**Hand-over after the visit: power line inspection robot**

The buyer is an integrator who equips a regional grid operator. He wants a robot that hangs under a live conductor, travels along it, films it, and gets past the fittings by itself. Today a crew shuts the line down and climbs. He will tune the robot to this one network.

- **Line:** 110 kV, steel-cored aluminium conductor, mostly 20 mm, with stretches from 14 to 22 mm. Slopes reach 20°. The robot must stay at the line's potential.
- **Fittings to pass:** vibration dampers up to 500 mm long and suspension clamps of 300 mm, none wider than 60 mm. While travelling, nothing may stand more than 150 mm above the conductor.
- **Mass:** 50 kg at most, as the crew hoists it by hand winch.
- **Travel:** at least 5 m/min on clear line.
- **Supply:** 24 V on board, 3 hours' work at an average of 90 W.
- **Camera:** the operator's own, 70 x 70 x 100 mm and 0.45 kg, with M4 threads on a 56 mm square. It must see the line from below. The integrator also wants to hang 2 kg of his own sensors on whatever reaches out past a fitting.
- **Safety:** if power fails, the robot must neither fall nor roll away. A red stop button on the robot cuts power to all drives.
- **On the ground:** the crew must be able to jog it at the robot itself. First trials are on a low, dead line, with a cable to the floor.
- **Weather:** dry days and light rain.

They expect five a year. Works cost should stay under €40,000 each, with hardly any money for tooling.

We have our own milling, turning and assembly. Outside we can call on foundries, forges, sheet metal shops, moulders, rubber and plastics firms, printing bureaus, grinders, gear cutters, platers and board assemblers.

## Design

## What the line asks of the robot

I size everything at the 50 kg limit, 490 N. On 20° the pull along the line is 490 × sin 20° = 168 N. Two grips should always hold, but one may briefly take everything, so each grip is sized for 800 N, which leaves a factor of 1.6 for jolts.

## Getting past a fitting

| Choice | Option | Verdict |
|---|---|---|
| Grips | Two | Loses: with one off, the body pitches freely on a single wheel |
| | **Three in a row** | Two hold while the third moves |
| Grip on the line | Hook, open at one side | Loses: 800 N sits 34 mm from the only side plate, 27 N m, and the hook must be lifted off over its wheel's flange |
| | **Head split down the middle, wheel included** | Both sides share the load; the halves part and the fitting passes between them |
| Keeping outer heads upright | Motor at each wrist's pitch axis | Loses: one more drive per arm |
| | **Twin-bar links** | Geometry does it |

The outer heads ride on folding arms, the middle one on a short lift. From the middle head to an outer one the reach is 205 + 223 + 70 + 190 + 60 = 748 mm with the arm level. Half an outer head (50 mm) and half the long middle jaw (76 mm) leave 622 mm for a damper of 500. Level arms put the line 358 mm above the deck, and the lift reaches 362.

## A head that comes apart and still carries

A screw with left and right threads moves both halves 55 mm along two 10 mm rods. The load tries to prise the halves apart: 400 N at 34 mm makes 13.6 N m. Over the 242 mm from rods to caps that is 56 N, and the groove's wedging adds to it. I allow 140 N and tie the caps with a sprung 5 mm bolt (140 / 19.6 = 7 MPa in shear). A solenoid draws it only while both other heads report themselves shut and bolted.

The far half of each wheel is driven. As the head shuts, a nose on its axle enters a bush in the other half, and three pointed dogs in each half take the other round.

Under the line a jaw rises on a lead screw with 500 N. It meets a 20 mm line after 17 mm, a 14 mm line after 23, and has 25. On the outer heads a sprung roller touches first and adds grip while rolling; pushed harder, the pads brake. A bronze leaf on each head rubs on the line and keeps the robot at its potential.

## Torque, axis by axis

Head and wrist block weigh about 5 kg by estimate, the elbow 2.4 kg more. An arm works hardest when the robot hangs on both outer heads, 25 kg each.

| Axis | Needs | Has |
|---|---|---|
| Elbow | (25 − 5) × 9.81 × 0.198 m = 39 N m | 3 N m × 40 × 0.36 = 43, rated 40 |
| Shoulder pitch | (25 − 7.4) × 9.81 × 0.223 m = 39 N m level, 33 at −30° | 95 level, 47 at −30° |
| Shoulder yaw, on 20° with 2 kg of sensors | 4.5 kg m × 9.81 × sin 20° = 15 N m | 40 N m |
| Wheel | 168 N × 0.04 m = 6.7 N m | 8 N m, each of three |
| Lift | about 450 N | 540 N |
| Middle head's tilt | 168 N × 0.192 m = 32 N m | 38 N m |

Yaw and elbow share one worm set, 40:1 and self-locking. At the shoulder pitch that set would have almost nothing left. A Tr12x2 screw jack gives 1,190 N there, on a lever of 80 mm with the arm level and 39 mm at −30°. The wrist turns about a near-upright axis and needs little torque, so a 16 N m gearmotor drives it directly.

The upper arm's bars are 6 x 16 mm. Beside the jack's boss each of the top pair sees half of 25 kg, about 125 N, × 131 mm = 16 N m, or 64 MPa. The elbow's couple adds 9 MPa along the bar; 6061-T6 yields near 275. Should one outer head take all 800 N, that becomes 73 × 800 / 250 = 234 MPa, so bars, jack and worm must be calculated for this case before release.

## What €40,000 and five a year allow

Casting patterns would be spread over ten or fifteen pieces a year, so housings are milled from solid. Worm wheels, mitre gears and all gearmotors are catalogue goods. One worm set serves four joints, one bar eight places, one hub six wheel halves. The only mould is a simple two-plate tool for the tread.

| Pieces | Material | Process | What it asks of the shape |
|---|---|---|---|
| Deck, gearbox housings, wrist blocks, head bases, slides, lift column | 6061-T6 | Milled, anodised | Rounded inner corners, related bores from one side |
| Bars, half frames | 6061-T6 | Milled from plate | Nearly flat, most seats on the inner face |
| Wheel hubs, gearbox covers | 6061-T6 | Turned, holes milled | Fits cut in one chucking |
| Pins, rods, axles, wrist spindles | Stainless 303 | Turned, or ground bar | Plain steps |
| Worms, yaw and elbow shafts | 42CrMo4 | Turned, ground | Relief for the broach in the worm |
| Jack and rocker nuts | Phosphor bronze | Turned, cross-tapped | Round, so that they also pivot |
| Small spur gears | Stainless on bronze | Hobbed | Hub with set screw |
| Box and panels | 5052, 1.5 mm | Laser, folded, painted | Reliefs at the bends |
| Wheel treads | Urethane rubber | Pressed and cured on the hub | Opens along the axle |
| Mitre gear hoods | PA12 | Powder printed | 2 mm walls |
| Jaw pads | NBR | Laser cut | Flat |

## Power, stop and cables

A 24 V, 15 Ah pack holds 360 Wh, four hours at 90 W. The stop button opens a contactor that feeds seven drive boards of three channels each. The logic rail lies ahead of the contactor, so the robot still knows its pose after a stop. Wheel, jack and lift brakes then fall in: 0.1 N m × 144 / 0.04 m = 360 N at each wheel. The lift's thread alone, with its 4 mm lead, may creep under vibration, as the grips' 800 N turn its screw with 800 N × 0.004 m / 2π = 0.51 N m. Its brake holds 0.1 N m × 36 × 24 / 48 = 1.8 N m there. A 42 mm motor would grow longer with a brake and could meet the middle head, so the lift has a 32 mm one, 96 mm long with its brake. Worms and lead screws hold the rest, except the wrists.

An 11 mm harness hangs free from each end of the box to its wrist, with slack for yaw, pitch and elbow. A third loops behind the lift. The camera sits under the deck and looks up through it.

## Putting it together, and getting back in

Dowelled pieces are reamed in pairs. Each worm is screwed in past its wheel and given its motor, then greased through a port. The half frames are built up with wheels and drives, slid onto the rods and given their latch. Shoulders, column and middle head go on the deck, then the arms with their heads. The box is lifted to the deck and screwed on from above, and its panels close it into a stiff girder. For service the front and rear panels come off; split glands let the leads out with their plugs on.

## Check against the brief

| Target | Verdict |
|---|---|
| 50 kg | Met by estimate, 41.4 kg; to be weighed. The deck still lacks lifting eyes for the winch and must get them |
| Lines of 14 to 22 mm | Met, by jaw stroke and an 11 mm groove radius |
| Fittings 500 long, 60 wide | Length met, 622 mm. Width thin: on its tighter side an open head leaves 34 mm from the line's axis, where 30 are needed; to be tested, as the robot can lean. At the latch's tongue, 109 mm above the line, 2° use up the 4 mm, so the tongue must get shorter or the opening wider |
| 150 mm above the line | Met: 116 mm, about 121 with a head tilted 10° |
| 20° slope | Met for torque at wheels (6.7 of 8 N m), middle tilt (32 of 38) and shoulder yaw (15 of 40), not shown for elbow and shoulder pitch; grip on a wet line to be tested. It takes a friction of 168 / (460 + 2 × 50) = 0.3; if the wheels slip, the rollers need stiffer springs |
| 5 m/min | Met: 25 rpm × π × 0.08 m = 6.3 |
| 24 V, 3 h at 90 W | Met: 4 h |
| Line potential | Leaf and bonding leads fitted; to be tested live |
| Power failure, stop | Provided for, though the wrists have no brake; to be tested. If their gearheads let an open head swing, they need one |
| Camera | Met: M4 holes on a 56 mm square and a 41 mm window in the deck; rain on the upturned lens is untried and may call for a wiper |
| Passing fittings by itself | Not shown: head cameras, encoders and computer are in, the software has to be written and tried |
| 2 kg of sensors | Missed: the torque suffices, but there is no place to hang them |
| Jogging | Met with 13 switches, fewer than the 19 motors, so software must group axes |
| Cable for trials | Met, through the floor |
| Light rain | Box with sealed seams and weep holes, wipers and hoods; to be tested. Gearmotors and plugs outside must be ordered sealed, which isn't specified yet |
| €40,000 | Not costed, which must be done before release; served by stock drives, shared pieces and one mould |

These weak spots stay open. The elbow has almost nothing spare at 50 kg, and on a slope the mass below the line loads one head more: work that out, and fit a stronger gearmotor if it fails. The robot leans when an arm swings out sideways; how far decides what yaw we can allow. With the elbow low, the wrist must stay within a narrow angle or the head meets the tie bars, so the software needs a limit there. With the arms level the jack's frame passes only about 100 mm under the line, and with them lowered much closer, so deep dampers need care: we must ask the buyer for their depth and limit the pitch to suit. A free-hanging harness can snag and needs a guide along the arm.

## Sensors with nowhere to hang

The wrist blocks must get threads for a sensor plate in their outer faces; how 2 kg hang there clear of the turning head and the harness has to be worked out. The clamp's lead loops in front of those faces and swings with the head, so it needs another path or the plate another place.

The model that follows doesn't have this yet; it must before its release.

design.py (build123d, millimetres) builds the pieces and their assembly, and ends with product, the parts list, where each made piece names the folder of its shop programs. Its other words: bodies: what moves as one, the first standing still; joins: how the copies of a body hold; joints: a tree, each at 0 in the pose drawn; stops: copies that meet at the end of a range; loops: pins that close a linkage; couples: gears, screws, belts and cables; followers: pushed along until they touch; springs: their two ends; cables: drawn only; order: each copy with the way it comes from, and how far; show: about six seconds of the product at work; stands: false if it is held, hung or bolted down; mounted: what a wall, door or bench holds; bends: pressed aside as the other moves; carries: the load of its use; yearly: how many are made in a year; spec: the ratings, loads, sizes and flows of such a product; drives: what moves each axis; tools: tool points with their payload; tolerances: datums, sizes and fits that matter, by piece. Part 1 of 5:

FILE: design.py
"""Three-arm power line inspection robot: a control box that hangs under a conductor on three split gripper heads."""

import math

from build123d import *


DECK_Z = 560  # deck's top above the floor
POSE = {"right": dict(yaw=0, pitch=-8, elbow=-28, wrist=0, opened=0), "left": dict(yaw=29, pitch=-17, elbow=48, wrist=12, opened=55)}
YAW_RANGE, PITCH_RANGE, ELBOW_RANGE, WRIST_RANGE = (-60, 60), (-30, 50), (-60, 60), (-90, 90)  # the jack's stroke limits the pitch, the twin bars the elbow
LIFT_RANGE, OPEN_STROKE, CLAMP_STROKE = (-30, 70), 55, 25  # each half of a head goes OPEN_STROKE; the clamp grips lines of 14 to 22
LINE_D, SPAN_END, JUMPER_AT, JUMPER_L, JUMPER_BEND, JUMPER_ROLL = 20, 1050, -150, 740, 27, 22

# ---- Threads and fits
PITCH = {3: 0.5, 4: 0.7, 5: 0.8, 6: 1, 8: 1.25}
CLEAR = {3: 3.4, 4: 4.5, 5: 5.5, 6: 6.6, 8: 9}
CLINCH_HOLE = {4: 5.4, 6: 8.7}
LEAD_IN, RUN, FLOAT = 0.5, 0.04, 0.1  # chamfer of seats and shaft ends; running clearance; end play
# Sealed (2RS) bearings sit on k6 shafts and in H7 seats, keys in P9 seats, wrapped bushes in H7; all are drawn size on size
BEARINGS = {  # bore, inner ring, seal, outside, width
    "708": (8, 12.5, 19, 22, 7), "6000": (10, 15.1, 22.6, 26, 8), "6001": (12, 17.1, 24.5, 28, 8),
    "6003": (17, 22.8, 31, 35, 10), "6005": (25, 32, 42, 47, 12), "6805": (25, 28.8, 34.2, 37, 7), "6904": (20, 25.6, 33.2, 37, 9),
}
COVER_PRESS = 0.01  # the seats in gearbox covers and motor shelves are M7
RING_PRESS = 0.01  # the seats on worms and on the motors' mitre gears are m5
PIN_D, BUSH_D, BUSH_L = 10, 12, 6
PIN_THREAD, ROD_THREAD, SHAFT_THREAD, YAW_THREAD = (5, 8.5), (5, 10.5), (6, 13), (8, 16.5)  # in the ends of pins and shafts: size, depth
SENSOR_THREAD, MAGNET_SEAT, MAGNET_GAP = (12, 1), (6.1, 3), 2.5  # the angle sensors of the shoulder yaw stand flush with the deck
HOLDER_D, HOLDER_SEAT = 12, (8, 6)  # an aluminium holder keeps each magnet clear of its steel shaft
CLIP_GROOVE, CLIP_T = (19, 1.3), 1.2  # DIN 471, 20
DOWEL_D, DOWEL_L = 4, 12  # ISO 2338, pressed half way in

# ---- Gearmotors: gearhead and can (diameter, length), tail (diameter, length), pilot, bolt circle, its holes and their thread, shaft (diameter, length),
# socket (above the tail's end, angle; none: in the end), and the shaft's key (size, depth of its seat, length, middle) or lead screw (pitch); otherwise it has a flat
JOINT_MOTOR = dict(head=(42, 42), can=(40, 42), tail=(36, 12), pilot=25, circle=35, holes=4, m=4, shaft=(10, 26), socket=(5, 0), key=(3, 1.8, 20, 15))
WRIST_MOTOR = dict(head=(42, 34), can=(32, 40), tail=(27, 42), pilot=25, circle=35, holes=4, m=4, shaft=(12, 32), socket=(24, 0), key=(4, 2.5, 25, 17.5))
JACK_MOTOR = dict(head=(32, 26), can=(26, 30), tail=(27, 40), pilot=16, circle=26, holes=4, m=3, shaft=(6, 14), socket=(35, 0))
LIFT_MOTOR = dict(JACK_MOTOR, shaft=(8, 26), socket=(5, 0))  # slim, so that with its brake it still stands clear under the middle head
WHEEL_MOTOR = dict(head=(42, 46), can=(38, 46), tail=(34, 28), pilot=25, circle=35, holes=4, m=4, shaft=(12, 28), socket=(14, 0), key=(4, 2.5, 12, 21))
OPEN_MOTOR = dict(head=(22, 22), can=(22, 32), tail=(21, 8), pilot=10, circle=17, holes=2, m=3, shaft=(6, 20), socket=None)
CLAMP_MOTOR = dict(head=(22, 22), can=(22, 18), tail=(21, 18), pilot=10, circle=17, holes=2, m=3, shaft=(6, 46), socket=(13, 90), screw=1)
ROCKER_MOTOR = dict(CLAMP_MOTOR, shaft=(6, 50))

# ---- Box and deck
BOX_W, BOX_D, BOX_H, DECK_T = 500, 200, 235, 8
SHEET, BEND_R, BOX_LIP, PANEL_LIP = 1.5, 2, 24, 20
FLOOR_Z = SHEET - BOX_H
PANEL_TOP, PANEL_SCREW_IN = -DECK_T, 11  # the panels are screwed up to the deck and make a box girder with it; all seams are bedded in sealant
BOX_LIP_Y, BEND_RELIEF = BOX_D / 2 - PANEL_LIP - 0.5, 1.5  # the body's lips end between those of the panels
PANEL_SIDE_Z, PANEL_FLOOR_X, PANEL_TOP_X = (-45, -195), (-140, 140), (-232, -165, -55, 55, 165, 232)
DECK_SCREWS = [(x, y) for x in (-237, 237) for y in (-70, 70)]
GIRDER_SCREWS = [(x, s * (BOX_D / 2 - PANEL_SCREW_IN)) for x in PANEL_TOP_X for s in (-1, 1)]
TOGGLES = [(26 * k, z) for z in (-32, -66) for k in range(-3, 4)]
LAMPS = [(-36 + 21 * k, z) for z in (-95, -116, -137) for k in range(4)] + [(-57, -112)]
BUTTONS, STOP_BUTTON = [(-84, -137), (-61, -137)], (62, -114)
TOGGLE_D, LAMP_D, BUTTON_D, STOP_HOLE, GLAND_D, GROMMET_D, AERIAL_D = 6, 8, 7, 22.3, 20, 10, 8
HARNESS_GLAND = (50, -72)  # y and z in the right wall; the left one is the same turned half round
TETHER_GLAND, GROMMETS = (-46, 40), [(4, -62), (36, -62), (64, -62)]
SPARE_WAYS = [(0, -24), (0, -52)]  # y and z of two blanked cable ways in the left wall
DRAIN_D, DRAINS = 5, (474, 144)  # a weep hole in each corner of the floor drains and vents the box
BOARD_W, BOARD_H, BOARD_T, BOARD_HOLES, STANDOFF_L = 76, 100, 1.6, (62, 90), 8
BOARDS = [(80 * k - 200, -75) for k in range(6)] + [(80, -179)]  # on the rear panel, from the left
BOARD_KINDS = ["Head board", "Arm board", "Deck board", "Head board", "Arm board", "Head board", "Head board"]
# The boards differ only in the resistors (kilohms) that limit each channel to 64 / R amperes, which is its drive's peak
CURRENT_LIMITS = {"Head board": (27, 43, 75), "Arm board": (22, 27, 82), "Deck board": (27, 27, 27)}
CHANNEL_PLUGS, POWER_PLUG, BUS_PLUG, AUX_PLUG = [(24 * k, 35) for k in (-1, 0, 1)], (-23, -32), (-2, -36), (20, -33)
AERIAL = (0, -190)
PLUG_D, PLUG_AT = 22, (-215, 40)  # the tether's plug lies on the floor
BATTERY, BATTERY_AT, STRAP_W, STRAP_FOOT = (150, 130, 110), (-142, -8), 40, 24
STRAP_SCREW, FOAM_T, FOAM_SQUEEZE = BATTERY[0] / 2 + 15, 8, 2.5
COMPUTER, COMPUTER_AT, COMPUTER_HOLES = (130, 96, 52), (48, 10), (110, 76)
CAMERA, CAMERA_AT, CAMERA_HOLES, LENS_D = (70, 70, 100), (110, 5), (56, 56), 40  # under the deck, it looks up at the line
CONVERTER, CONVERTER_AT, CONVERTER_HOLES = (60, 50, 26), (-40, -46), (48, 38)  # on the right wall
CONTACTOR, CONTACTOR_AT, CONTACTOR_HOLES = (60, 36, 40), (-40, -98), (48, 24)  # on the right wall
EARTH_STUD = (178, 0)  # in the floor
DECK_GROMMET_D, LEAD_GROMMETS, HARNESS_GROMMET = 18, [(-66, -42.5), (58, 36), (58, 10)], (0, 52)  # split, so that the plugs pass
HARNESS_D, DECK_LEAD_D = 11, 4

# ---- Worm pair of shoulder yaw and elbow: one start, right hand, 40:1, self-locking
WORM_MODULE, WORM_TEETH, WORM_HELIX, WORM_CENTRES, WORM_BACKLASH = 1.5, 40, 3.45, 42.5, 0.15
WHEEL_PITCH_R = WORM_MODULE * WORM_TEETH / 2 / math.cos(math.radians(WORM_HELIX))
WORM_PITCH_R, WORM_LEAD = WORM_CENTRES - WHEEL_PITCH_R, 2 * math.pi * WHEEL_PITCH_R / WORM_TEETH
WORM_THREAD, WORM_NECK_D, WORM_RELIEF_D, WORM_TIP_R = 12, 21, 13, round(WORM_PITCH_R + WORM_MODULE, 2)
WORM_BORE_L, WORM_WHEEL_W, WORM_WHEEL_D, WORM_HUB_D, WORM_HUB_L, SHAFT_D = 24, 14, 64.5, 30, 24, 17
CASE_HALF, CASE_W, CAVITY_D = 41, 44, 66  # half length along the worm, width, room of the wheel
WORM_SHOULDER, WORM_SEAT_D = CASE_HALF - BEARINGS["6003"][4] - FLOAT, SHAFT_D + RING_PRESS
FLANGE_T, FLANGE_HOLES, CAP_T, MOTOR_SCREW_SEAT = 7, 36, 4, 4.4
COVER_D, COVER_T, COVER_CIRCLE = 81, 3, 73
KEY_L, MOTOR_KEYWAY, MITRE_KEYWAY, WHEEL_KEYWAY, POST_KEYWAY = 20, (3, 1.4), (4, 1.8), (5, 2.3), (8, 3.3)  # DIN 6885: width and depth in the hub

# ---- Shoulder
SHOULDER_X, YAW_H, YAW_WORM_Z, YAW_SEAT_Z = 205, 76, 42, 10
YAW_SCREWS = [(x, y) for x in (-30, 30) for y in (-52, 30)]
YAW_TOP_D, POST_X, POST_FOOT, POST_REBATE, POST_FLOOR = 25, 23, 80, 100, 106
LINK_W = 50  # over the bushes' seats of post, elbow and wrist
PIVOT_Z, UPPER_GAP, UPPER_L = 120, 45, 223
BAR_T, BAR_SEAT, BAR_Y = 6, 3, LINK_W / 2 + 1 + FLOAT
CHEEK_Y, CHEEK_SCREWS = LINK_W / 2 - BAR_T, [(-17, 90), (17, 90)]
JACK_PIVOT, JACK_ARM = (104, 70), 82  # the jack's trunnion on the post, so far out that its motor clears the deck's corners; its nut along the top bar
JACK_BASE, JACK_FOOT, JACK_SEAT, JACK_LOOP_T, JACK_PLATE_T, JACK_HOLES = 36, -14, 26, 18, 5, 28
JACK_NUT_D, JACK_SCREW_D = 22, 12  # Tr12x2; its core of 9.5 cleans up at the bearings' seat
SCREW_D, SCREW_LEAD = 10, 2  # Tr10x2 opens the heads
TRUNNION_GRIP, TRUNNION_L, TRUNNION_PRESS = 6.8, 14, 0.04

# ---- Elbow and wrist
ELBOW_PIN_X, ELBOW_PIN_Z, ELBOW_SQUARE = -70, -24, 13
FORE_L, FORE_GAP, WRIST_GAP = 190, 50, 58  # the forearm's bars spread toward the wrist
TIE_EYE_R = 9  # flush with the wrist block, so that the open head's slides swing over both
WRIST_X, WRIST_FOOT, WRIST_SEAT, WRIST_TOP, WRIST_HEAD_Z = 60, 10, 52, 54, 60
WRIST_BEARING, WRIST_KEYWAY = BEARINGS["6904"], (4, 1.8)
WRIST_END, WRIST_CLIP_Y, WRIST_CLIP_Z = WRIST_X + 24, 18, 28  # the block's outer face, with a thread for the harness clip of either arm
CLIP_BAND, CLIP_LINER, CLIP_SCREW, CLIP_THREAD = (12, 0.8), 1.5, 13, (5, 10)  # P-clips: band, rubber, screw from the cable's axis

# ---- Head, from the underside of its foot; y is across the line
FOOT_D, FOOT_T, FOOT_CIRCLE, FOOT_PILOT = 62, 7, 48, 30
BASE_X, BASE_Y, BASE_TOP, POCKET_Y = 45, 14, 36, 8
ROD_X, ROD_Z, OPEN_X, OPEN_TEETH = 36, 21, 11, 22  # screw at -OPEN_X, motor at +OPEN_X; module 1
COVER_SCREWS = [(x, z) for x in (-27, 27) for z in (12, 30)]
OPEN_NUT_D, SWITCH_AT, SWITCH_THREAD = 14, (-24, 13), (5, 0.5)
SWITCH_L, SWITCH_GAP, TARGET_D, TARGET_T = 30, 0.4, 8, 1.5  # the shut switch is sure of its steel target up to 0.65
KEY_HOLE_D, KEY_HOLES = 4.5, [(s * OPEN_X, -3.5) for s in (-1, 1)]  # for the key of the gears' set screws, plugged afterwards
POCKET_DRAIN = (9, 12)  # width and top of the notch that drains the gears' pocket
FRAME_Y, FRAME_T, FRAME_Z = 29, 10, 34
SLIDE_FOOT, SLIDE_TOP, SLIDE_SCREW_X, SLIDE_DOWEL_X = 8, 50, (-40, -20, 20, 40), 30
# Half frame, from its lower edge
FRAME_W, FRAME_H, FRAME_TOP_W, FRAME_LEG, AXLE_Z = 100, 246, 72, 10, 170
TREAD_R, GROOVE_R, RIM_R, WHEEL_W, WHEEL_GAP, TREAD_T = 40, 11, 50, 20, 0.25, 5
LINE_Z = AXLE_Z - TREAD_R - LINE_D / 2
DOG_D, DOG_L, DOG_POINT, DOG_SHANK, DOG_R, DOGS, DOG_ANGLE = 6, 17, 4, (5, 7), 24, 3, 60  # pointed pins in each half of the wheel
DOG_GROOVE, DOG_BACK = (8, 9), 17  # width and depth; the hub's back behind it
NOSE_L, NOSE_BUSH_L = 8.5, 8  # the drive axle's nose past the middle of the wheel, and its bush in the idler half
AXLE_D, AXLE_FLANGE_Y, AXLE_CIRCLE, AXLE_SHOULDER = 12, 12, 26, 21
CUP_D, CUP_CIRCLE, CUP_END = 34, 43, 37
MITRE_MODULE, MITRE_TEETH, MITRE_MOUNT, MITRE_FACE, MITRE_HUB_L = 2, 20, 32, 8, 9
MITRE_TOE, AXLE_HUB_D, AXLE_KEY_L = 16, 22, 12
SHELF_Z, SHELF_T, SHELF_SCREW_X, SHELF_DOWEL_X = 132, 15, 45, 36
LEAF_T, LEAF_W, LEAF_BEND_R, LEAF_FOOT, LEAF_SCREW_X = 0.4, 8, 3, (6, 22), (10, 17)  # the leaf that bonds a head to the line
LEAF_SLOPE, LEAF_TIP, LEAF_PRELOAD = 35, 5, 10  # it is bent 10 degrees further than it sits, and presses on lines of 14 to 22
HOOD_R, HOOD_T, HOOD_SLOPE, HOOD_EAR_T, HOOD_SCREWS = 25, 2, 26, 2.5, [(s * 30, 47) for s in (-1, 1)]  # over the mitre gears: half width, wall, cut of its back
CAP_Z, CAP_W, CAP_H, CAP_SCREW_X, CAP_HOLE_X = 236, 66, 10, 26, 21
LIGHTENING_D, LIGHTENING_X, LIGHTENING_Z = 14, 22, 225
# The latch ties the caps of a shut head together: a sprung bolt under the far cap drops into a tongue under the near one
LATCH_Y, LATCH_Z, LATCH_LUG_X, LATCH_LUG_R, LATCH_THREAD = 8, 229, (-15, -6), 7, (10, 1)
SOLENOID, BOLT_D, BOLT_STROKE, BOLT_PLAY = (13, 27), 5, 4, 0.2
TONGUE_T, TONGUE_H, TONGUE_GAP, TONGUE_EYE_D, TONGUE_TIP, TONGUE_RAMP, TONGUE_SCREW_Y = 5, 12, 0.5, 6, -21, 7, (9, 21)
CLAMP_Y, CLAMP_GUIDE_X, CLAMP_Z, CLAMP_H, CLAMP_MOTOR_Z, CLAMP_NUT_D = 16, 24, 54, 20, 66, 10
JAW_T, PAD_T, PAD_W, PAD_R, JAW_BACK_L, JAW_L, LONG_JAW_L = 16, 3, 18, 2, 70, 90, 152
ROLLER_D, ROLLER_W, ROLLER_PROUD, ROLLER_PIN_L, ROLLER_POCKET = 18, 8, 2, 18, 11  # the pinch roller of the outer jaws stands proud of their pads
ROLLER_Z, SHORT_PAD_L, SHORT_PAD_X = JAW_T + PAD_T + ROLLER_PROUD - ROLLER_D / 2, 20, 34
YOKE_L, YOKE_W, YOKE_FLOOR, YOKE_TRAVEL, YOKE_STOP_D = 45, 14, 2, 2.5, 7  # the roller's sprung yoke in its pocket
ROLLER_PIN_PRESS = 0.02  # the yoke is reamed under size, as its grip alone keeps the roller's pin in
SPRING_X, SPRING_D, SPRING_WIRE, SPRING_COILS, SPRING_FREE, SPRING_FITTED = 16.5, 8, 1.2, 4.5, 14.5, 12.5  # the pair gives 50 N, and 100 N once the pads bear
CLAMP_GAP = LINE_Z - LINE_D / 2 - CLAMP_Z - CLAMP_H - JAW_T - PAD_T  # the pad meets the line here; the rest of the stroke squeezes it
GUIDE_D, SHOE_T, GLIDE_X, GLIDE_D, GLIDE_T, GLIDE_GAP = 12, 8.5, 64, 16, 2, 3
EYE, EYE_FRONT = (20, 18, 18), 5  # the heads' cameras
EYE_AIM = {"left": (-1, 155), "middle": (-1, 50), "right": (1, 25)}  # side of the frame, angle from +x: the outer ones look ahead, the middle one into its jaws

# ---- Middle column
LIFT_ROD_X, LIFT_ROD_D, COLUMN_H, COLUMN_FOOT = 30, 12, 68, 10
TOWER_D, WEB_H, WIPER, COLUMN_CAP = 22, 27, (18, 3), (26, 6.5)  # a wiper on each rod and a cap over the bearings keep the rain out of the box
COLUMN_SCREWS = [(x, y) for x in (-19, 19) for y in (-18, 18)]
COLUMN_DOWELS = [(8, 19.5), (-8, -19.5)]
LIFT_MODULE, LIFT_TEETH, LIFT_MOTOR_ANGLE, LIFT_GEAR_Z, LIFT_GEAR_W = 1.5, (24, 48), -61, -18, 8
LIFT_SCREW_D, LIFT_LEAD, LIFT_END_D, LIFT_NUT_D, LIFT_NUT_CIRCLE = 16, 4, 10, 24, 33  # Tr16x4
ROCKER_Z, ROCKER_DROP, SADDLE, CROSSHEAD_Z, CROSSHEAD_T, ROD_SEAT = 110, 28, 24, -100, 20, 10
ROCKER_T, ROCKER_SWING = 10, 10.5
ROCKER_CORNER = (22, 10)  # cut off the plate's corners, so that it dips past the lift's motor
ROCKER_NUT, ROCKER_NUT_D, ROCKER_PIVOT = (-62, 18), 14, (-63, -15)  # the rocker's lead screw: its nut on the rocker and its trunnion on the saddle, from the pin
CRADLE, CRADLE_Z, CRADLE_FACE = (14, 21), (-10, 9), 2  # its motor's cradle: half length and width, foot and top, the motor's face


def sin(degrees):
    return math.sin(math.radians(degrees))


def cos(degrees):
    return math.cos(math.radians(degrees))


def polar(r, degrees):
    return r * cos(degrees), r * sin(degrees)


def jack_state(pitch):
    """Distance of the jack's nut from its trunnion, and the jack's lean toward the post."""
    dx, dz = JACK_PIVOT[0] - JACK_ARM * cos(pitch), PIVOT_Z + UPPER_GAP + JACK_ARM * sin(pitch) - JACK_PIVOT[1]
    return math.hypot(dx, dz), math.degrees(math.atan2(dx, dz))


def rocker_state(tilt):
    """Distance of the rocker's nut from its drive's trunnion, and the drive's lean toward the pin."""
    x, z = ROCKER_NUT
    dx, dz = x * cos(tilt) + z * sin(tilt) - ROCKER_PIVOT[0], z * cos(tilt) - x * sin(tilt) - ROCKER_PIVOT[1]
    return math.hypot(dx, dz), math.degrees(math.atan2(dx, dz))


def forearm_state(elbow):
    """Outward tilt of the wrist block, and slope of the forearm's upper bar."""
    x, z = polar(FORE_L, elbow)
    reach = math.hypot(x, z - FORE_GAP)
    corner = math.degrees(math.acos((reach**2 + WRIST_GAP**2 - FORE_L**2) / (2 * reach * WRIST_GAP)))
    tilt = corner - math.degrees(math.atan2(x, FORE_GAP - z))
    return tilt, math.degrees(math.atan2(z + WRIST_GAP * cos(tilt) - FORE_GAP, x + WRIST_GAP * sin(tilt)))


JACK_NEAR, JACK_FAR = (jack_state(pitch)[0] for pitch in PITCH_RANGE)
LIFT_MOTOR_AT = polar(LIFT_MODULE * sum(LIFT_TEETH) / 2, LIFT_MOTOR_ANGLE)
LIFT_ROD_L = ROCKER_Z - SADDLE / 2 - CROSSHEAD_Z + 2 * ROD_SEAT
ROD_L = 2 * (FRAME_Y + FRAME_T + OPEN_STROKE)

# ---- Features. Holes are cut downward from the current locations.
X, Y, Z = Vector(1, 0, 0), Vector(0, 1, 0), Vector(0, 0, 1)
UP, DOWN = (Align.CENTER, Align.CENTER, Align.MIN), (Align.CENTER, Align.CENTER, Align.MAX)
CUT = Mode.SUBTRACT


def at(x, y, z, way=Z, across=None):
    """A place whose own z points along way."""
    return Location(Plane((x, y, z), x_dir=across or (Y if abs(way.X) > 0.9 else X), z_dir=way))


def block(x, y, z, mode=Mode.ADD):
    with Locations((sum(x) / 2, sum(y) / 2, sum(z) / 2)):
        Box(abs(x[1] - x[0]), abs(y[1] - y[0]), abs(z[1] - z[0]), mode=mode)


def drilled(d, depth):
    Cylinder(d / 2, depth, align=DOWN, mode=CUT)


def seat(d, depth):
    """A bore that fits, with its lead-in."""
    drilled(d, depth)
    Cone(d / 2, d / 2 + LEAD_IN, LEAD_IN, align=DOWN, mode=CUT)


def tapped(m, depth):
    """A blind thread, with the tap drill's hole under it."""
    drilled(m, depth)
    drilled(m - PITCH[m], depth + 2.5 * PITCH[m])


def dowel_seat():
    """Blind, with room for the reamer's chips."""
    seat(DOWEL_D, DOWEL_L / 2)
    drilled(DOWEL_D - 0.2, DOWEL_L / 2 + 1.5)


def sunk(m, depth):
    """A clearance hole for an ISO 10642 countersunk head."""
    drilled(CLEAR[m], depth)
    Cone(0.5 * m, 1.12 * m, 0.62 * m, align=DOWN, mode=CUT)


def counterbored(m, depth, head_depth):
    drilled(CLEAR[m], depth)
    drilled({3: 6, 4: 8, 6: 11}[m], head_depth)


def outline(plane, corners):
    """A sketch through corners (u, v), or (u, v, radius) where one is rounded."""
    if sum(a[0] * b[1] - a[1] * b[0] for a, b in zip(corners, corners[1:] + corners[:1])) < 0:
        corners = corners[::-1]
    with BuildSketch(plane) as sketch:
        Polygon(*[c[:2] for c in corners], align=None)
        for u, v, radius in (c for c in corners if len(c) == 3):
            fillet(sketch.vertices().sort_by_distance((u, v, 0))[0], radius)
    return sketch.sketch


def mirrored(half):
    """The corners of an outline that is symmetric about u = 0, from those of its right half."""
    return half + [(-c[0], *c[1:]) for c in half[::-1]]


def turned(corners, mode=Mode.ADD):
    """Revolves corners (radius, z), or (radius, z, chamfer), about z."""
    points = []
    for before, c, after in zip(corners[-1:] + corners[:-1], corners, corners[1:] + corners[:1]):
        here = Vector(c[:2])
        points += [tuple(here + (Vector(n[:2]) - here).normalized() * c[2])[:2] for n in (before, after)] if len(c) == 3 else [c]
    revolve(outline(Plane.XZ, points), Axis.Z, mode=mode)


def tube(bore, outside, z0, z1, edge=0.3):
    turned([(bore / 2, z0, edge), (outside / 2, z0, edge), (outside / 2, z1, edge), (bore / 2, z1, edge)])


def keyseat(d, width, depth, z, length=KEY_L):
    """DIN 6885 seat on the +x side of a shaft."""
    with BuildSketch(Plane.YZ.offset(d / 2 - depth)) as slot, Locations((0, z)):
        SlotOverall(length, width, rotation=90)
    extrude(slot.sketch, amount=depth, mode=CUT)


def keyway(d, width, depth, z0, z1):
    """On the +x side of a hub's bore."""
    block((0, d / 2 + depth), (-width / 2, width / 2), (z0, z1), CUT)


def flank(pitch_r, module, teeth, backlash):
    """Radius and half angle of a 20 degree involute tooth at its root, foot, middle and tip."""
    base, root, tip = pitch_r * cos(20), pitch_r - 1.25 * module, pitch_r + module
    roll = lambda r: math.degrees(math.tan(math.acos(base / r)) - math.acos(base / r))
    half = 90 / teeth - math.degrees(backlash / 2 / pitch_r) + roll(pitch_r)
    foot = max(base, root + 0.2 * module)
    return [(r, half - roll(max(r, base))) for r in (root, foot, (foot + tip) / 2, tip)]


def toothed(plane, teeth, flanks):
    """A tooth stands on +x; flanks: radius and half angle at its root, foot, middle and tip, for each side."""
    edges = []
    for k in range(teeth):
        on = lambda spot, side, turn=360 * k / teeth: polar(flanks[side][spot][0], turn + side * flanks[side][spot][1])
        for side in (-1, 1):
            edges += [Edge.make_line(on(0, side), on(1, side)), Edge.make_three_point_arc(on(1, side), on(2, side), on(3, side))]
        edges += [Edge.make_line(on(3, -1), on(3, 1)), Edge.make_line(on(0, 1), on(0, -1, 360 * (k + 1) / teeth))]
    return plane * Face(Wire(edges))


def gear_outline(plane, pitch_r, module, teeth, backlash):
    return toothed(plane, teeth, dict.fromkeys((-1, 1), flank(pitch_r, module, teeth, backlash)))


def motor_holes(motor):
    return [polar(motor["circle"] / 2, 360 * k / motor["holes"] + 45 * (motor["holes"] == 4)) for k in range(motor["holes"])]


def circle_of(diameter, count, first=45):
    return [polar(diameter / 2, first + 360 * k / count) for k in range(count)]


def grid(width, height, centre=(0, 0)):
    return [(centre[0] + u * width / 2, centre[1] + v * height / 2) for u in (-1, 1) for v in (-1, 1)]


# ---- Box: x, y, z as in the robot, from the middle of the deck's top


def make_deck():
    with BuildPart() as deck:
        extrude(outline(Plane.XY, mirrored([(BOX_W / 2, -BOX_D / 2, 3), (BOX_W / 2, BOX_D / 2, 3)])), amount=-DECK_T)
        with Locations(*DECK_SCREWS):
            drilled(CLEAR[6], DECK_T)
        with Locations(*GIRDER_SCREWS, *grid(*CAMERA_HOLES, CAMERA_AT)):
            drilled(CLEAR[4], DECK_T)
        with Locations(CAMERA_AT):
            drilled(LENS_D + 1, DECK_T)
        with Locations(*COLUMN_SCREWS):
            drilled(5, DECK_T)  # M5
        with Locations(*[at(*p, -DECK_T, -Z) for p in COLUMN_DOWELS]):
            seat(DOWEL_D, DECK_T)
        with Locations((-SHOULDER_X, 0), (SHOULDER_X, 0)):
            drilled(SENSOR_THREAD[0], DECK_T)
        with Locations((-LIFT_ROD_X, 0), (LIFT_ROD_X, 0)):
            drilled(LIFT_ROD_D + 1, DECK_T)
        with Locations(*LEAD_GROMMETS, HARNESS_GROMMET):
            drilled(DECK_GROMMET_D, DECK_T)
        drilled(22, DECK_T)
        with Locations(at(*LIFT_MOTOR_AT, 0)):
            drilled(LIFT_MOTOR["pilot"] + 0.1, DECK_T)
        with Locations(*[at(LIFT_MOTOR_AT[0] + x, LIFT_MOTOR_AT[1] + y, -DECK_T, -Z) for x, y in motor_holes(LIFT_MOTOR)]):
            counterbored(LIFT_MOTOR["m"], DECK_T, MOTOR_SCREW_SEAT)
        with Locations(*[at(side * SHOULDER_X + x, y, -DECK_T, -Z) for side in (-1, 1) for x, y in YAW_SCREWS]):
            sunk(6, DECK_T)
    return deck.part


def folded(plane, path):
    """Section of a sheet strip; path is its outer face, turning left at each corner, or right where marked "in"."""
    ways = [(Vector(b[:2]) - Vector(a[:2])).normalized() for a, b in zip(path, path[1:])]
    lefts = [Vector(-w.Y, w.X) * SHEET for w in ways]
    shifts = [lefts[0], *[a + b for a, b in zip(lefts, lefts[1:])], lefts[-1]]
    outer, inner = [], []
    for k, (corner, shift) in enumerate(zip(path, shifts)):
        radii = [(), ()] if k in (0, len(path) - 1) else [(BEND_R + SHEET,), (BEND_R,)][:: -1 if "in" in corner else 1]
        outer.append((*corner[:2], *radii[0]))
        inner.append((corner[0] + shift.X, corner[1] + shift.Y, *radii[1]))
    return outline(plane, outer + inner[::-1])


def box_holes():
    """Holes of the box body: (diameter, place on the outer face)."""
    x, y = BOX_W / 2, BOX_D / 2 - PANEL_SCREW_IN
    floor = [(u, v) for u in PANEL_FLOOR_X for v in (-y, y)] + grid(*COMPUTER_HOLES, COMPUTER_AT)
    wall = grid(*CONVERTER_HOLES, CONVERTER_AT) + grid(*CONTACTOR_HOLES, CONTACTOR_AT)
    holes = [(CLEAR[4], at(*p, -BOX_H, -Z)) for p in floor] + [(CLEAR[4], at(x, *p, X)) for p in wall]
    holes += [(CLEAR[4], at(s * x, v, z, X * s)) for s in (-1, 1) for v in (-y, y) for z in PANEL_SIDE_Z]
    holes += [(GLAND_D + 0.5, at(s * x, s * HARNESS_GLAND[0], HARNESS_GLAND[1], X * s)) for s in (-1, 1)]
    holes += [(GLAND_D + 0.5, at(*TETHER_GLAND, -BOX_H, -Z)), (4, at(*EARTH_STUD, -BOX_H, -Z))]
    holes += [(GROMMET_D, at(*p, -BOX_H, -Z)) for p in GROMMETS] + [(GROMMET_D, at(-x, *p, -X)) for p in SPARE_WAYS]
    holes += [(DRAIN_D, at(*p, -BOX_H, -Z)) for p in grid(*DRAINS)]
    holes += [(CLEAR[4], at(BATTERY_AT[0] + s * STRAP_SCREW, BATTERY_AT[1], -BOX_H, -Z)) for s in (-1, 1)]
    return holes + [(CLINCH_HOLE[6], at(*p, -DECK_T)) for p in DECK_SCREWS]


def make_box_body():
    x, lip = BOX_W / 2, BOX_W / 2 - BOX_LIP
    with BuildPart() as body:
        extrude(folded(Plane.XZ, [(-lip, -DECK_T), (-x, -DECK_T), (-x, -BOX_H), (x, -BOX_H), (x, -DECK_T), (lip, -DECK_T)]), amount=BOX_D / 2, both=True)
        for s, t in grid(2, 2):
            block((s * lip, s * x), (t * BOX_LIP_Y, t * BOX_D / 2), (-DECK_T - BEND_R - SHEET, -DECK_T), CUT)
            block((s * (x - SHEET), s * x), (t * (BOX_LIP_Y + BEND_RELIEF), t * BOX_D / 2), (-DECK_T - BEND_R - SHEET, -DECK_T))  # beside the lip the wall runs up to the deck
        for d, place in box_holes():
            with Locations(place):
                drilled(d, SHEET)
    return body.part


def panel_nuts(top=True):
    """Places of a panel's M4 clinch nuts, on the outer faces of its lips."""
    sides = [at(s * (BOX_W / 2 - SHEET), PANEL_SCREW_IN, z, X * s) for s in (-1, 1) for z in PANEL_SIDE_Z]
    return sides + [at(x, PANEL_SCREW_IN, FLOOR_Z, -Z) for x in PANEL_FLOOR_X] + [at(x, PANEL_SCREW_IN, PANEL_TOP) for x in PANEL_TOP_X if top]


def panel(holes):
    """A shallow pan with open corners; its face lies on y = 0 and its lips point to +y."""
    x, corner = BOX_W / 2 - SHEET, BEND_R + SHEET
    with BuildPart() as pan:
        across = folded(Plane.XY.offset(FLOOR_Z + corner), [(-x, PANEL_LIP), (-x, 0), (x, 0), (x, PANEL_LIP)])
        extrude(across, amount=PANEL_TOP - FLOOR_Z - 2 * corner)
        upright = folded(Plane.YZ, [(PANEL_LIP, PANEL_TOP), (0, PANEL_TOP), (0, FLOOR_Z), (PANEL_LIP, FLOOR_Z)])
        extrude(upright, amount=x - corner, both=True)
        with Locations(*panel_nuts()):
            drilled(CLINCH_HOLE[4], SHEET)
        for d, spots in holes:
            with Locations(*[at(u, 0, z, -Y) for u, z in spots]):
                drilled(d, SHEET)
    return pan.part


FRONT_HOLES = [(TOGGLE_D + 0.2, TOGGLES), (LAMP_D + 0.2, LAMPS), (BUTTON_D + 0.2, BUTTONS), (STOP_HOLE, [STOP_BUTTON])]
STANDOFFS = [(-x, z) for board in BOARDS for x, z in grid(*BOARD_HOLES, board)]  # as the rear panel sees them
REAR_HOLES = [(4.2, STANDOFFS), (AERIAL_D + 0.2, [AERIAL])]


def make_front_panel():
    return panel(FRONT_HOLES)


def make_rear_panel():
    return panel(REAR_HOLES)


STRAP_X, STRAP_TOP = BATTERY[0] / 2 + SHEET, BATTERY[2] + SHEET + FOAM_T - FOAM_SQUEEZE  # the foam pad is squeezed by a third under it


def make_battery_strap():
    foot = STRAP_X + STRAP_FOOT
    with BuildPart() as strap:
        path = [(foot, SHEET), (STRAP_X, SHEET, "in"), (STRAP_X, STRAP_TOP), (-STRAP_X, STRAP_TOP), (-STRAP_X, SHEET, "in"), (-foot, SHEET)]
        extrude(folded(Plane.XZ, path), amount=STRAP_W / 2, both=True)
        with Locations((-STRAP_SCREW, 0, SHEET), (STRAP_SCREW, 0, SHEET)):
            drilled(CLINCH_HOLE[4], SHEET)
    return strap.part


def pad(length, width, thickness=PAD_T):
    with BuildPart() as rubber:
        extrude(outline(Plane.XY, mirrored([(length / 2, -width / 2, PAD_R), (length / 2, width / 2, PAD_R)])), amount=thickness)
    return rubber.part


def make_battery_pad():
    return pad(BATTERY[0] - 20, STRAP_W, FOAM_T)


def make_drive_board():  # three motor channels
    with BuildPart() as board:
        Box(BOARD_W, BOARD_H, BOARD_T, align=UP)
        with Locations(*[(*p, BOARD_T) for p in grid(*BOARD_HOLES)]):
            drilled(3.2, BOARD_T)
    return board.part


# ---- Worm drive, shared by shoulder yaw and elbow


def worm_blank():
    """It slides on the motor's keyed shaft, so that its own bearings take all the thrust."""
    neck, bore, end = WORM_NECK_D / 2, JOINT_MOTOR["shaft"][0] / 2, WORM_SHOULDER + BEARINGS["6003"][4]
    half = [(WORM_TIP_R, WORM_THREAD), (neck, WORM_THREAD), (neck, WORM_SHOULDER, 0.3), (WORM_SEAT_D / 2, WORM_SHOULDER), (WORM_SEAT_D / 2, end, LEAD_IN)]
    inside = [(WORM_RELIEF_D / 2, end), (WORM_RELIEF_D / 2, WORM_BORE_L - end + 0.5), (bore, WORM_BORE_L - end), (bore, -end, LEAD_IN)]  # the relief lets the broach out
    with BuildPart() as blank:
        turned(half + inside + [(c[0], -c[1], *c[2:]) for c in half[::-1]])
    return blank.part


def worm_gap(r):
    """Half the width of the worm's groove at this radius."""
    return WORM_LEAD / 4 + (r - WORM_PITCH_R) * math.tan(math.radians(20))


def make_worm():
    root, tip, start = WORM_PITCH_R - 1.25 * WORM_MODULE, WORM_TIP_R + 0.2, -3.5 * WORM_LEAD
    with BuildPart() as groove:
        section = outline(Plane.XZ, [(root, -worm_gap(root)), (tip, -worm_gap(tip)), (tip, worm_gap(tip)), (root, worm_gap(root))])
        with BuildLine() as turn:
            Helix(WORM_LEAD, WORM_LEAD, WORM_PITCH_R)
        sweep(section, turn.line, is_frenet=True)
    blank = worm_blank()
    with BuildPart() as worm:
        add(blank)
        for k in range(7):
            with Locations(Location((0, 0, start + k * WORM_LEAD), (0, 0, 180))):
                add(groove.part, mode=CUT)
        with Locations(Pos(0, 0, -CASE_HALF)):
            keyway(JOINT_MOTOR["shaft"][0], *MOTOR_KEYWAY, 0, WORM_BORE_L + 1)
    return worm.part


def throat_flank(z, side):
    """What a hob of the worm's form leaves of a wheel's tooth, in the plane at z."""
    depth = lambda r: WORM_CENTRES - math.sqrt(r * r - z * z)
    hob = [WORM_TIP_R + WORM_MODULE * (0.25 - k / 20) for k in range(46)]
    root, tip = depth(hob[0]), min(depth(WORM_PITCH_R - WORM_MODULE), WORM_WHEEL_D / 2)

    def half_angle(radius):
        spots = [(worm_gap(r) - WORM_BACKLASH / 2 + side * WORM_LEAD * math.asin(z / r) / math.tau, math.sqrt(radius**2 - depth(r) ** 2)) for r in hob if depth(r) < radius]
        return math.degrees(min(math.asin(s * aside / radius) + (along - s * aside) / WHEEL_PITCH_R for along, aside in spots for s in (-1, 1)))

    foot = root + 0.3 * WORM_MODULE
    return [(radius, half_angle(max(radius, foot))) for radius in (root, foot, (foot + tip) / 2, tip)]


def make_worm_wheel():
    """A stock wheel; its throat wraps the worm, so that the flanks bear along lines."""
    heights = [share * WORM_WHEEL_W / 2 for share in (-1, -0.55, 0, 0.55, 1)]
    with BuildPart() as wheel:
        loft([toothed(Plane.XY.offset(z), WORM_TEETH, {side: throat_flank(z, side) for side in (-1, 1)}) for z in heights], ruled=True)
        Cylinder(WORM_HUB_D / 2, WORM_HUB_L)
        with Locations(at(0, 0, WORM_HUB_L / 2), at(0, 0, -WORM_HUB_L / 2, -Z)):
            seat(SHAFT_D, WORM_HUB_L)
        keyway(SHAFT_D, *WHEEL_KEYWAY, -WORM_HUB_L, WORM_HUB_L)
    return wheel.part


def end_plate(thickness, relief):
    """A square that shuts the worm's bore; its top bears on the bearing's outer ring only."""
    with BuildPart() as plate:
        extrude(outline(Plane.XY, mirrored([(CASE_W / 2, -CASE_W / 2, 3), (CASE_W / 2, CASE_W / 2, 3)])), amount=-thickness)
        drilled(28, relief)
        with Locations(*grid(FLANGE_HOLES, FLANGE_HOLES)):
            drilled(CLEAR[4], thickness)
    return plate.part


def make_motor_flange():
    plate = end_plate(FLANGE_T, 5)
    with BuildPart() as flange:
        add(plate)
        drilled(JOINT_MOTOR["pilot"] + 0.1, FLANGE_T)
        with Locations(*motor_holes(JOINT_MOTOR)):
            counterbored(JOINT_MOTOR["m"], FLANGE_T, MOTOR_SCREW_SEAT)
    return flange.part


def make_worm_cap():
    return end_plate(CAP_T, 1)


def gearbox_cover(bearing, lip):
    """The flange stands on z = 0; the spigot below it holds the bearing."""
    outside, width = BEARINGS[bearing][3] - COVER_PRESS, BEARINGS[bearing][4]
    spigot = (CAVITY_D - RUN) / 2
    with BuildPart() as cover:
        turned([(lip / 2, FLOAT), (outside / 2, FLOAT), (outside / 2, -width, LEAD_IN), (spigot, -width, LEAD_IN), (spigot, 0), (COVER_D / 2, 0), (COVER_D / 2, COVER_T, 0.3), (lip / 2, COVER_T, 0.3)])
        with Locations(*[(*p, COVER_T) for p in circle_of(COVER_CIRCLE, 4)]):
            sunk(3, COVER_T)
    return cover.part


def make_elbow_cover():
    return gearbox_cover("6003", 29)


def make_yaw_cover():
    return gearbox_cover("6005", 40)


def worm_bore(centre):
    """The worm's bore and the threads of both its end plates; centre's z runs along the worm."""
    for end in (centre * at(0, 0, CASE_HALF), centre * at(0, 0, -CASE_HALF, -Z)):
        with Locations(end):
            seat(BEARINGS["6003"][3], 2 * CASE_HALF)
        with Locations(*[end * Pos(*p) for p in grid(FLANGE_HOLES, FLANGE_HOLES)]):
            tapped(4, 8.2)


# ---- Shoulder: x outward along the arm, from the foot of the yaw axis
YAW_FRONT = -WORM_CENTRES - CASE_W / 2
YAW_GREASE_PORTS = [at(s * 21, YAW_FRONT, YAW_WORM_Z, -Y) for s in (-1, 1)]  # filler and vent


def make_yaw_housing():
    with BuildPart() as housing:
        extrude(outline(Plane.XY, mirrored([(CASE_HALF, YAW_FRONT), (CASE_HALF, CASE_HALF, 8)])), amount=YAW_H)
        block((-CASE_HALF, CASE_HALF), (YAW_FRONT, -CASE_HALF), (YAW_WORM_Z + CASE_W / 2, YAW_H), CUT)  # the lowered arm passes over this step
        with Locations((0, 0, YAW_H)):
            seat(CAVITY_D, YAW_H - YAW_WORM_Z + WORM_HUB_L / 2 + 2)
            drilled(BEARINGS["6003"][3], YAW_H - YAW_SEAT_Z)
            drilled(29, YAW_H)
        with Locations(*[(*p, YAW_H) for p in circle_of(COVER_CIRCLE, 4)]):
            tapped(3, 6)
        worm_bore(at(0, -WORM_CENTRES, YAW_WORM_Z, X))
        with Locations(*[at(*p, 0, -Z) for p in YAW_SCREWS]):
            tapped(6, 14)
        with Locations(*YAW_GREASE_PORTS):
            drilled(5, 8)  # M5
        with Locations(at(0, YAW_FRONT, 14, -Y)):
            drilled(10, 12)  # hole for the assembly fixture
    return housing.part


YAW_SHAFT_STEPS = YAW_SEAT_Z - 1, YAW_WORM_Z + WORM_HUB_L / 2, YAW_H - BEARINGS["6005"][4], POST_FLOOR - 0.5


def make_yaw_shaft():
    foot, collar, shoulder, top = YAW_SHAFT_STEPS
    with BuildPart() as shaft:
        turned([(0, foot), (SHAFT_D / 2, foot, LEAD_IN), (SHAFT_D / 2, collar), (15, collar, 0.3), (15, shoulder, 0.3), (YAW_TOP_D / 2, shoulder), (YAW_TOP_D / 2, top, LEAD_IN), (0, top)])
        keyseat(SHAFT_D, 5, 3, YAW_WORM_Z - 1)
        keyseat(YAW_TOP_D, 8, 4, (POST_FOOT + POST_FLOOR) / 2)
        with Locations((0, 0, top)):
            tapped(*YAW_THREAD)
        with Locations(at(0, 0, foot, -Z)):
            drilled(*HOLDER_SEAT)
    return shaft.part


def make_magnet_holder():  # its spigot is glued into the foot of the yaw shaft
    foot, spigot = YAW_SHAFT_STEPS[0], (HOLDER_SEAT[0] - RUN) / 2
    top = foot + HOLDER_SEAT[1] - 1
    with BuildPart() as holder:
        turned([(0, MAGNET_GAP), (HOLDER_D / 2, MAGNET_GAP, LEAD_IN), (HOLDER_D / 2, foot), (spigot, foot), (spigot, top, LEAD_IN), (0, top)])
        with Locations(at(0, 0, MAGNET_GAP, -Z)):
            drilled(*MAGNET_SEAT)
    return holder.part


def spacer(bore, outside, length):
    with BuildPart() as ring:
        tube(bore, outside, 0, length)
    return ring.part


def make_yaw_spacer():
    return spacer(SHAFT_D + 0.2, 22, YAW_WORM_Z - WORM_HUB_L / 2 - YAW_SEAT_Z - BEARINGS["6003"][4])


def bush_seats(pins):
    """One reamed hole for both bushes of each pin."""
    with Locations(*[at(x, s * LINK_W / 2, z, Y * s) for x, z in pins for s in (-1, 1)]):
        seat(BUSH_D, LINK_W)


def make_shoulder_post():
    top = PIVOT_Z + UPPER_GAP + 12
    with BuildPart() as post:
        extrude(outline(Plane.XZ, mirrored([(POST_X, POST_FOOT), (POST_X, top, 8)])), amount=LINK_W / 2, both=True)
        extrude(outline(Plane.YZ, mirrored([(CHEEK_Y, POST_FLOOR, 4), (CHEEK_Y, top + 1)])), amount=POST_X, both=True, mode=CUT)
        for s in (-1, 1):
            block((-POST_X, POST_X), (s * CHEEK_Y, s * LINK_W), (POST_FOOT, POST_REBATE), CUT)  # the jack's cheeks bear under this shoulder
        with Locations((0, 0, YAW_H)):
            Cylinder(18, POST_FOOT - YAW_H, align=UP)
        with Locations(at(0, 0, YAW_H, -Z)):
            seat(YAW_TOP_D, POST_FLOOR - YAW_H)
        with Locations(Rot(0, 0, 90)):
            keyway(YAW_TOP_D, *POST_KEYWAY, YAW_H, POST_FLOOR + 4)
        bush_seats([(0, PIVOT_Z), (0, PIVOT_Z + UPPER_GAP)])
        with Locations(*[at(x, s * CHEEK_Y, z, Y * s) for x, z in CHEEK_SCREWS for s in (-1, 1)]):
            tapped(6, 11.5)
    return post.part


def make_jack_cheek():
    px, pz = JACK_PIVOT
    with BuildPart() as cheek:
        corners = [(-POST_X, POST_FOOT, 2), (66, POST_FOOT, 20), (px - 10, pz - 11, 12), (px + 11, pz - 11, 10), (px + 11, pz + 9, 10), (62, POST_REBATE, 30), (-POST_X, POST_REBATE, 2)]
        extrude(outline(Plane.XZ, corners), amount=BAR_T / 2, both=True)
        with Locations(*[at(px, s * BAR_T / 2, pz, Y * s) for s in (-1, 1)]):
            seat(BUSH_D, BAR_T)
        with Locations(*[at(x, BAR_T / 2, z, Y) for x, z in CHEEK_SCREWS]):
            drilled(CLEAR[6], BAR_T)
    return cheek.part


# ---- Jack of the shoulder pitch: z along the screw, from the trunnion


def make_jack_frame():
    half, window, neck = JACK_BASE / 2, JACK_NUT_D / 2 + FLOAT, JACK_SEAT + 4
    floor, end = JACK_NEAR - JACK_NUT_D / 2, JACK_FAR + JACK_NUT_D / 2
    with BuildPart() as frame:
        block((-half, half), (FLOAT - half, half - FLOAT), (JACK_FOOT, neck))
        extrude(outline(Plane.XZ, mirrored([(half, neck), (half, end + 6, 15)])), amount=JACK_LOOP_T / 2, both=True)
        extrude(outline(Plane.XZ, mirrored([(window, floor, 6), (window, end, 9)])), amount=half, both=True, mode=CUT)  # its ends stop the nut
        with Locations(at(0, 0, JACK_FOOT, -Z)):
            seat(BEARINGS["708"][3], JACK_SEAT - JACK_FOOT)
            drilled(13, floor - JACK_FOOT + 3)
        with Locations(*[at(*p, JACK_FOOT, -Z) for p in grid(JACK_HOLES, JACK_HOLES)]):
            tapped(3, 8)
        with Locations(*[at(0, s * (half - FLOAT), 0, Y * s) for s in (-1, 1)]):
            seat(PIN_D, half)
    return frame.part


def make_trunnion_pin():
    """Its foot is pressed into the jack's frame; its journal turns in the cheek's bush."""
    foot, journal = (PIN_D + TRUNNION_PRESS) / 2, (PIN_D - RUN) / 2
    with BuildPart() as pin:
        turned([(0, 0), (foot, 0, LEAD_IN), (foot, TRUNNION_GRIP), (journal, TRUNNION_GRIP), (journal, TRUNNION_L, LEAD_IN), (0, TRUNNION_L)])
    return pin.part


def make_jack_nut():
    journal, end = (PIN_D - RUN) / 2, BAR_Y + BAR_T
    half = [(JACK_NUT_D / 2, BAR_Y - FLOAT, LEAD_IN), (journal, BAR_Y - FLOAT), (journal, end, LEAD_IN), (0, end)]
    with BuildPart() as nut:
        turned(half + [(c[0], -c[1], *c[2:]) for c in half[::-1]])
        with Locations(at(JACK_NUT_D / 2, 0, 0, X)):
            drilled(JACK_SCREW_D, JACK_NUT_D)  # Tr12x2
    return nut.part


def make_jack_spacer():
    return spacer(18, BEARINGS["708"][3] - 0.1, JACK_SEAT - 2 * BEARINGS["708"][4] - JACK_FOOT - FLOAT)


def make_jack_plate():
    half = JACK_BASE / 2 - 0.5
    with BuildPart() as plate:
        extrude(outline(Plane.XY, mirrored([(half, -half, 3), (half, half, 3)])), amount=-JACK_PLATE_T)
        drilled(JACK_MOTOR["pilot"] + 0.1, JACK_PLATE_T)
        with Locations(*motor_holes(JACK_MOTOR)):
            counterbored(3, JACK_PLATE_T, 3.2)
        with Locations(*grid(JACK_HOLES, JACK_HOLES)):
            drilled(CLEAR[3], JACK_PLATE_T)
    return plate.part


def make_jack_coupling():
    foot = JACK_FOOT + 1
    with BuildPart() as coupling:
        tube(JACK_MOTOR["shaft"][0], 15, foot, 5.5, LEAD_IN)
        block((-2, 2), (-8, 8), (-0.5, 6), CUT)  # takes the tang of the lead screw
        with Locations(at(7.5, 0, foot + 4, X)):
            drilled(4, 7.5)  # M4
    return coupling.part


# ---- Bars: x from pin to pin, z outward from the inner face


def bar_outline(depth, bosses):
    """A strip, depth = (at its start, at its end), that flows into round bosses (x, radius)."""
    length = bosses[-1][0]
    with BuildSketch() as sketch:
        Polygon((0, -depth[0] / 2), (length, -depth[1] / 2), (length, depth[1] / 2), (0, depth[0] / 2), align=None)
        for x, radius in bosses:
            with Locations((x, 0)):
                Circle(radius)
        fillet([v for v in sketch.vertices() if abs(v.Y) > 1], 8)
    return sketch.sketch

def pin_seats(*places):
    with Locations(*[at(x, 0, 0, -Z) for x in places]):
        seat(PIN_D, BAR_SEAT)
        drilled(CLEAR[5], BAR_T)


def make_upper_arm_bar():
    with BuildPart() as bar:
        extrude(bar_outline((16, 16), [(0, 11), (JACK_ARM, 11), (UPPER_L, 11)]), amount=BAR_T)
        pin_seats(0, UPPER_L)
        with Locations(at(JACK_ARM, 0, 0, -Z)):
            seat(PIN_D, BAR_T)  # journal of the jack's nut
    return bar.part


def make_forearm_tie_bar():
    with BuildPart() as bar:
        extrude(bar_outline((14, 14), [(0, TIE_EYE_R), (FORE_L, TIE_EYE_R)]), amount=BAR_T)
        pin_seats(0, FORE_L)
    return bar.part


def make_forearm_drive_bar():
    boss = BAR_Y - CASE_W / 2
    with BuildPart() as bar:
        extrude(bar_outline((20, 14), [(0, 16), (FORE_L, 10)]), amount=BAR_T)
        Cylinder(12, boss, align=DOWN)  # bears on the inner ring
        half = ELBOW_SQUARE / 2
        extrude(outline(Plane.XY.offset(-boss), mirrored([(half, -half, 1.5), (half, half, 1.5)])), amount=boss + BAR_T, mode=CUT)
        pin_seats(FORE_L)
    return bar.part


def rod(d, length, m, depth):
    """Tapped at both ends, about its middle."""
    with BuildPart() as pin:
        turned([(0, -length / 2), (d / 2, -length / 2, LEAD_IN), (d / 2, length / 2, LEAD_IN), (0, length / 2)])
        with Locations(at(0, 0, length / 2), at(0, 0, -length / 2, -Z)):
            tapped(m, depth)
    return pin.part


def make_link_pin():
    return rod(PIN_D - RUN, 2 * (BAR_Y + BAR_SEAT), *PIN_THREAD)


# ---- Elbow, from the worm wheel's centre; wrist, from the lower pin


ELBOW_GREASE_PORT = at(-WORM_CENTRES - 5, -CASE_W / 2, 0, -Y)


def make_elbow_housing():
    pins = [(ELBOW_PIN_X, ELBOW_PIN_Z), (ELBOW_PIN_X, ELBOW_PIN_Z + UPPER_GAP), (0, FORE_GAP)]
    h, back, lug = CASE_HALF, ELBOW_PIN_X - 11, FORE_GAP + 10
    corners = [(back, -h, 10), (h, -h, 14), (h, h, 14), (12, h, 6), (9, lug, 8), (-9, lug, 8), (-9, h, 4), (back, h, 10)]
    with BuildPart() as housing:
        extrude(outline(Plane.XZ, corners), amount=CASE_W / 2, both=True)
        with Locations(*[at(x, 0, z, Y) for x, z in pins]):
            Cylinder(8.5, LINK_W)  # pads under the bushes' flanges
        bush_seats(pins)
        for face in (at(0, s * CASE_W / 2, 0, Y * s) for s in (-1, 1)):
            with Locations(face):
                seat(CAVITY_D, CASE_W)
            with Locations(*[face * Pos(*p) for p in circle_of(COVER_CIRCLE, 4)]):
                tapped(3, 6)
        worm_bore(Pos(-WORM_CENTRES, 0, 0))
        with Locations(ELBOW_GREASE_PORT):
            drilled(5, 9)  # M5
    return housing.part


def make_elbow_shaft():
    end, flat = BAR_Y + BAR_T - 0.3, (ELBOW_SQUARE - FLOAT) / 2
    blank = rod(SHAFT_D, 2 * end, *SHAFT_THREAD)
    with BuildPart() as shaft:
        add(blank)
        keyseat(SHAFT_D, 5, 3, 0)
        for s in (-1, 1):
            with Locations(*[Location((*polar(flat + 2, a), s * (CASE_W / 2 + 9.7)), (0, 0, a)) for a in (0, 90, 180, 270)]):
                Box(4, SHAFT_D, 20, mode=CUT)  # the squares that drive the bars
    return shaft.part


def make_wrist_block():
    end, top = WRIST_END, WRIST_GAP + TIE_EYE_R
    corners = [(-9, -9, 8), (10, -9, 8), (26, WRIST_FOOT, 10), (end, WRIST_FOOT), (end, WRIST_TOP, 4), (20, WRIST_TOP, 8), (8, top, 8), (-9, top, 8)]
    with BuildPart() as wrist:
        extrude(outline(Plane.XZ, corners), amount=LINK_W / 2, both=True)
        extrude(outline(Plane.XZ, [(-1, 12, 6), (35, 20, 6), (35, 46, 6), (-1, 46, 6)]), amount=LINK_W, both=True, mode=CUT)
        bush_seats([(0, 0), (0, WRIST_GAP)])
        with Locations(at(WRIST_X, 0, WRIST_FOOT, -Z)):
            seat(WRIST_BEARING[3], WRIST_SEAT - WRIST_FOOT)
            drilled(31, WRIST_TOP)
        with Locations(*[at(*p, WRIST_FOOT, -Z) for p in grid(FLANGE_HOLES, FLANGE_HOLES, (WRIST_X, 0))]):
            tapped(4, 8.2)
        with Locations(*[at(end, s * WRIST_CLIP_Y, WRIST_CLIP_Z, X) for s in (-1, 1)]):
            tapped(*CLIP_THREAD)
    return wrist.part


WRIST_SPACER_L = WRIST_SEAT - WRIST_FOOT - 2 * WRIST_BEARING[4] - FLOAT


def make_wrist_spacer():
    return spacer(32, WRIST_BEARING[3] - 0.1, WRIST_SPACER_L)


def make_wrist_inner_spacer():  # backs the upper inner ring while the spindle is pressed in or drawn
    return spacer(WRIST_BEARING[0] + 0.2, 25, WRIST_SPACER_L)


def head_flange(thickness):
    """Screw holes of the flange that a head stands on, whose top is z = 0."""
    with Locations(*[at(*p, -thickness, -Z) for p in circle_of(FOOT_CIRCLE, 4)]):
        sunk(5, thickness)


CLIP_Z = WRIST_FOOT + FLOAT - WRIST_HEAD_Z


def make_wrist_spindle():
    shoulder, clip, root = WRIST_SEAT - WRIST_HEAD_Z, CLIP_Z, CLIP_GROOVE[0] / 2
    r, bore, pilot = WRIST_BEARING[0] / 2, WRIST_MOTOR["shaft"][0] / 2, (FOOT_PILOT - RUN) / 2
    groove = [(r, clip - CLIP_GROOVE[1]), (root, clip - CLIP_GROOVE[1]), (root, clip), (r, clip)]
    with BuildPart() as spindle:
        turned([(bore, clip - 3, LEAD_IN), (r, clip - 3, LEAD_IN), *groove, (r, shoulder), (r + 2.5, shoulder), (r + 2.5, -5), (FOOT_D / 2, -5, 0.3), (FOOT_D / 2, 0, 0.3), (pilot, 0), (pilot, 2, LEAD_IN), (bore, 2)])
        keyway(2 * bore, *WRIST_KEYWAY, clip - 4, 3)
        head_flange(5)
    return spindle.part


# ---- Head: x along the line, y across it, from the underside of the foot


def make_head_base():
    with BuildPart() as base:
        Cylinder(FOOT_D / 2, FOOT_T, align=UP)
        block((-BASE_X, BASE_X), (-POCKET_Y, BASE_Y), (FOOT_T, BASE_TOP))
        with BuildSketch(Plane.XZ.offset(POCKET_Y)), Locations((0, ROD_Z)):
            SlotCenterToCenter(2 * OPEN_X, OPEN_TEETH + 3)
        extrude(amount=-2 * POCKET_Y, mode=CUT)
        with Locations(at(-OPEN_X, POCKET_Y, ROD_Z, -Y)):
            drilled(BUSH_D, BUSH_L)
        with Locations(at(OPEN_X, POCKET_Y, ROD_Z, -Y)):
            drilled(OPEN_MOTOR["pilot"] + 0.1, BUSH_L)
        with Locations(*[at(OPEN_X + x, POCKET_Y, ROD_Z, -Y) for x, _ in motor_holes(OPEN_MOTOR)]):
            counterbored(3, BUSH_L, 3.2)
        with Locations(*[at(s * ROD_X, -POCKET_Y, ROD_Z, -Y) for s in (-1, 1)]):
            seat(PIN_D, POCKET_Y + BASE_Y)
        with Locations(*[at(x, -POCKET_Y, z, -Y) for x, z in COVER_SCREWS]):
            tapped(3, 7)
        with Locations(*[(s * ROD_X, 3, BASE_TOP) for s in (-1, 1)]):
            drilled(4, BASE_TOP - ROD_Z)  # M4, locks the rod
        with Locations(*[(*p, BASE_TOP) for p in KEY_HOLES]):
            drilled(KEY_HOLE_D, 5)
        with Locations(at(SWITCH_AT[0], BASE_Y, SWITCH_AT[1], Y)):
            drilled(TARGET_D + 0.3, TARGET_T)
        with Locations(at(0, 0, 0, -Z)):
            seat(FOOT_PILOT, 2.5)
        with Locations(*[(*p, FOOT_T) for p in circle_of(FOOT_CIRCLE, 4)]):
            drilled(5, FOOT_T)  # M5
    return base.part


def pocket_drain():
    """From the floor of the gears' pocket, out through the cover and the near slide."""
    with BuildSketch(Plane.XZ.offset(POCKET_Y)) as notch, Locations((0, POCKET_DRAIN[1] / 2)):
        SlotOverall(POCKET_DRAIN[1], POCKET_DRAIN[0], rotation=90)
    extrude(notch.sketch, amount=FRAME_Y, mode=CUT)


def make_head_gear_cover():
    with BuildPart() as cover:
        block((-BASE_X, BASE_X), (-BASE_Y, -POCKET_Y), (FOOT_T + 0.5, BASE_TOP))
        with Locations(at(-OPEN_X, -BASE_Y, ROD_Z, -Y)):
            drilled(BUSH_D, BUSH_L)
        with Locations(*[at(s * ROD_X, -BASE_Y, ROD_Z, -Y) for s in (-1, 1)]):
            drilled(PIN_D, BUSH_L)  # the rods dowel it to the base
        with Locations(*[at(x, -BASE_Y, z, -Y) for x, z in COVER_SCREWS]):
            sunk(3, BUSH_L)
        pocket_drain()
    return cover.part


def make_switch_target():
    with BuildPart() as target:
        Cylinder(TARGET_D / 2, TARGET_T, align=UP)
    return target.part
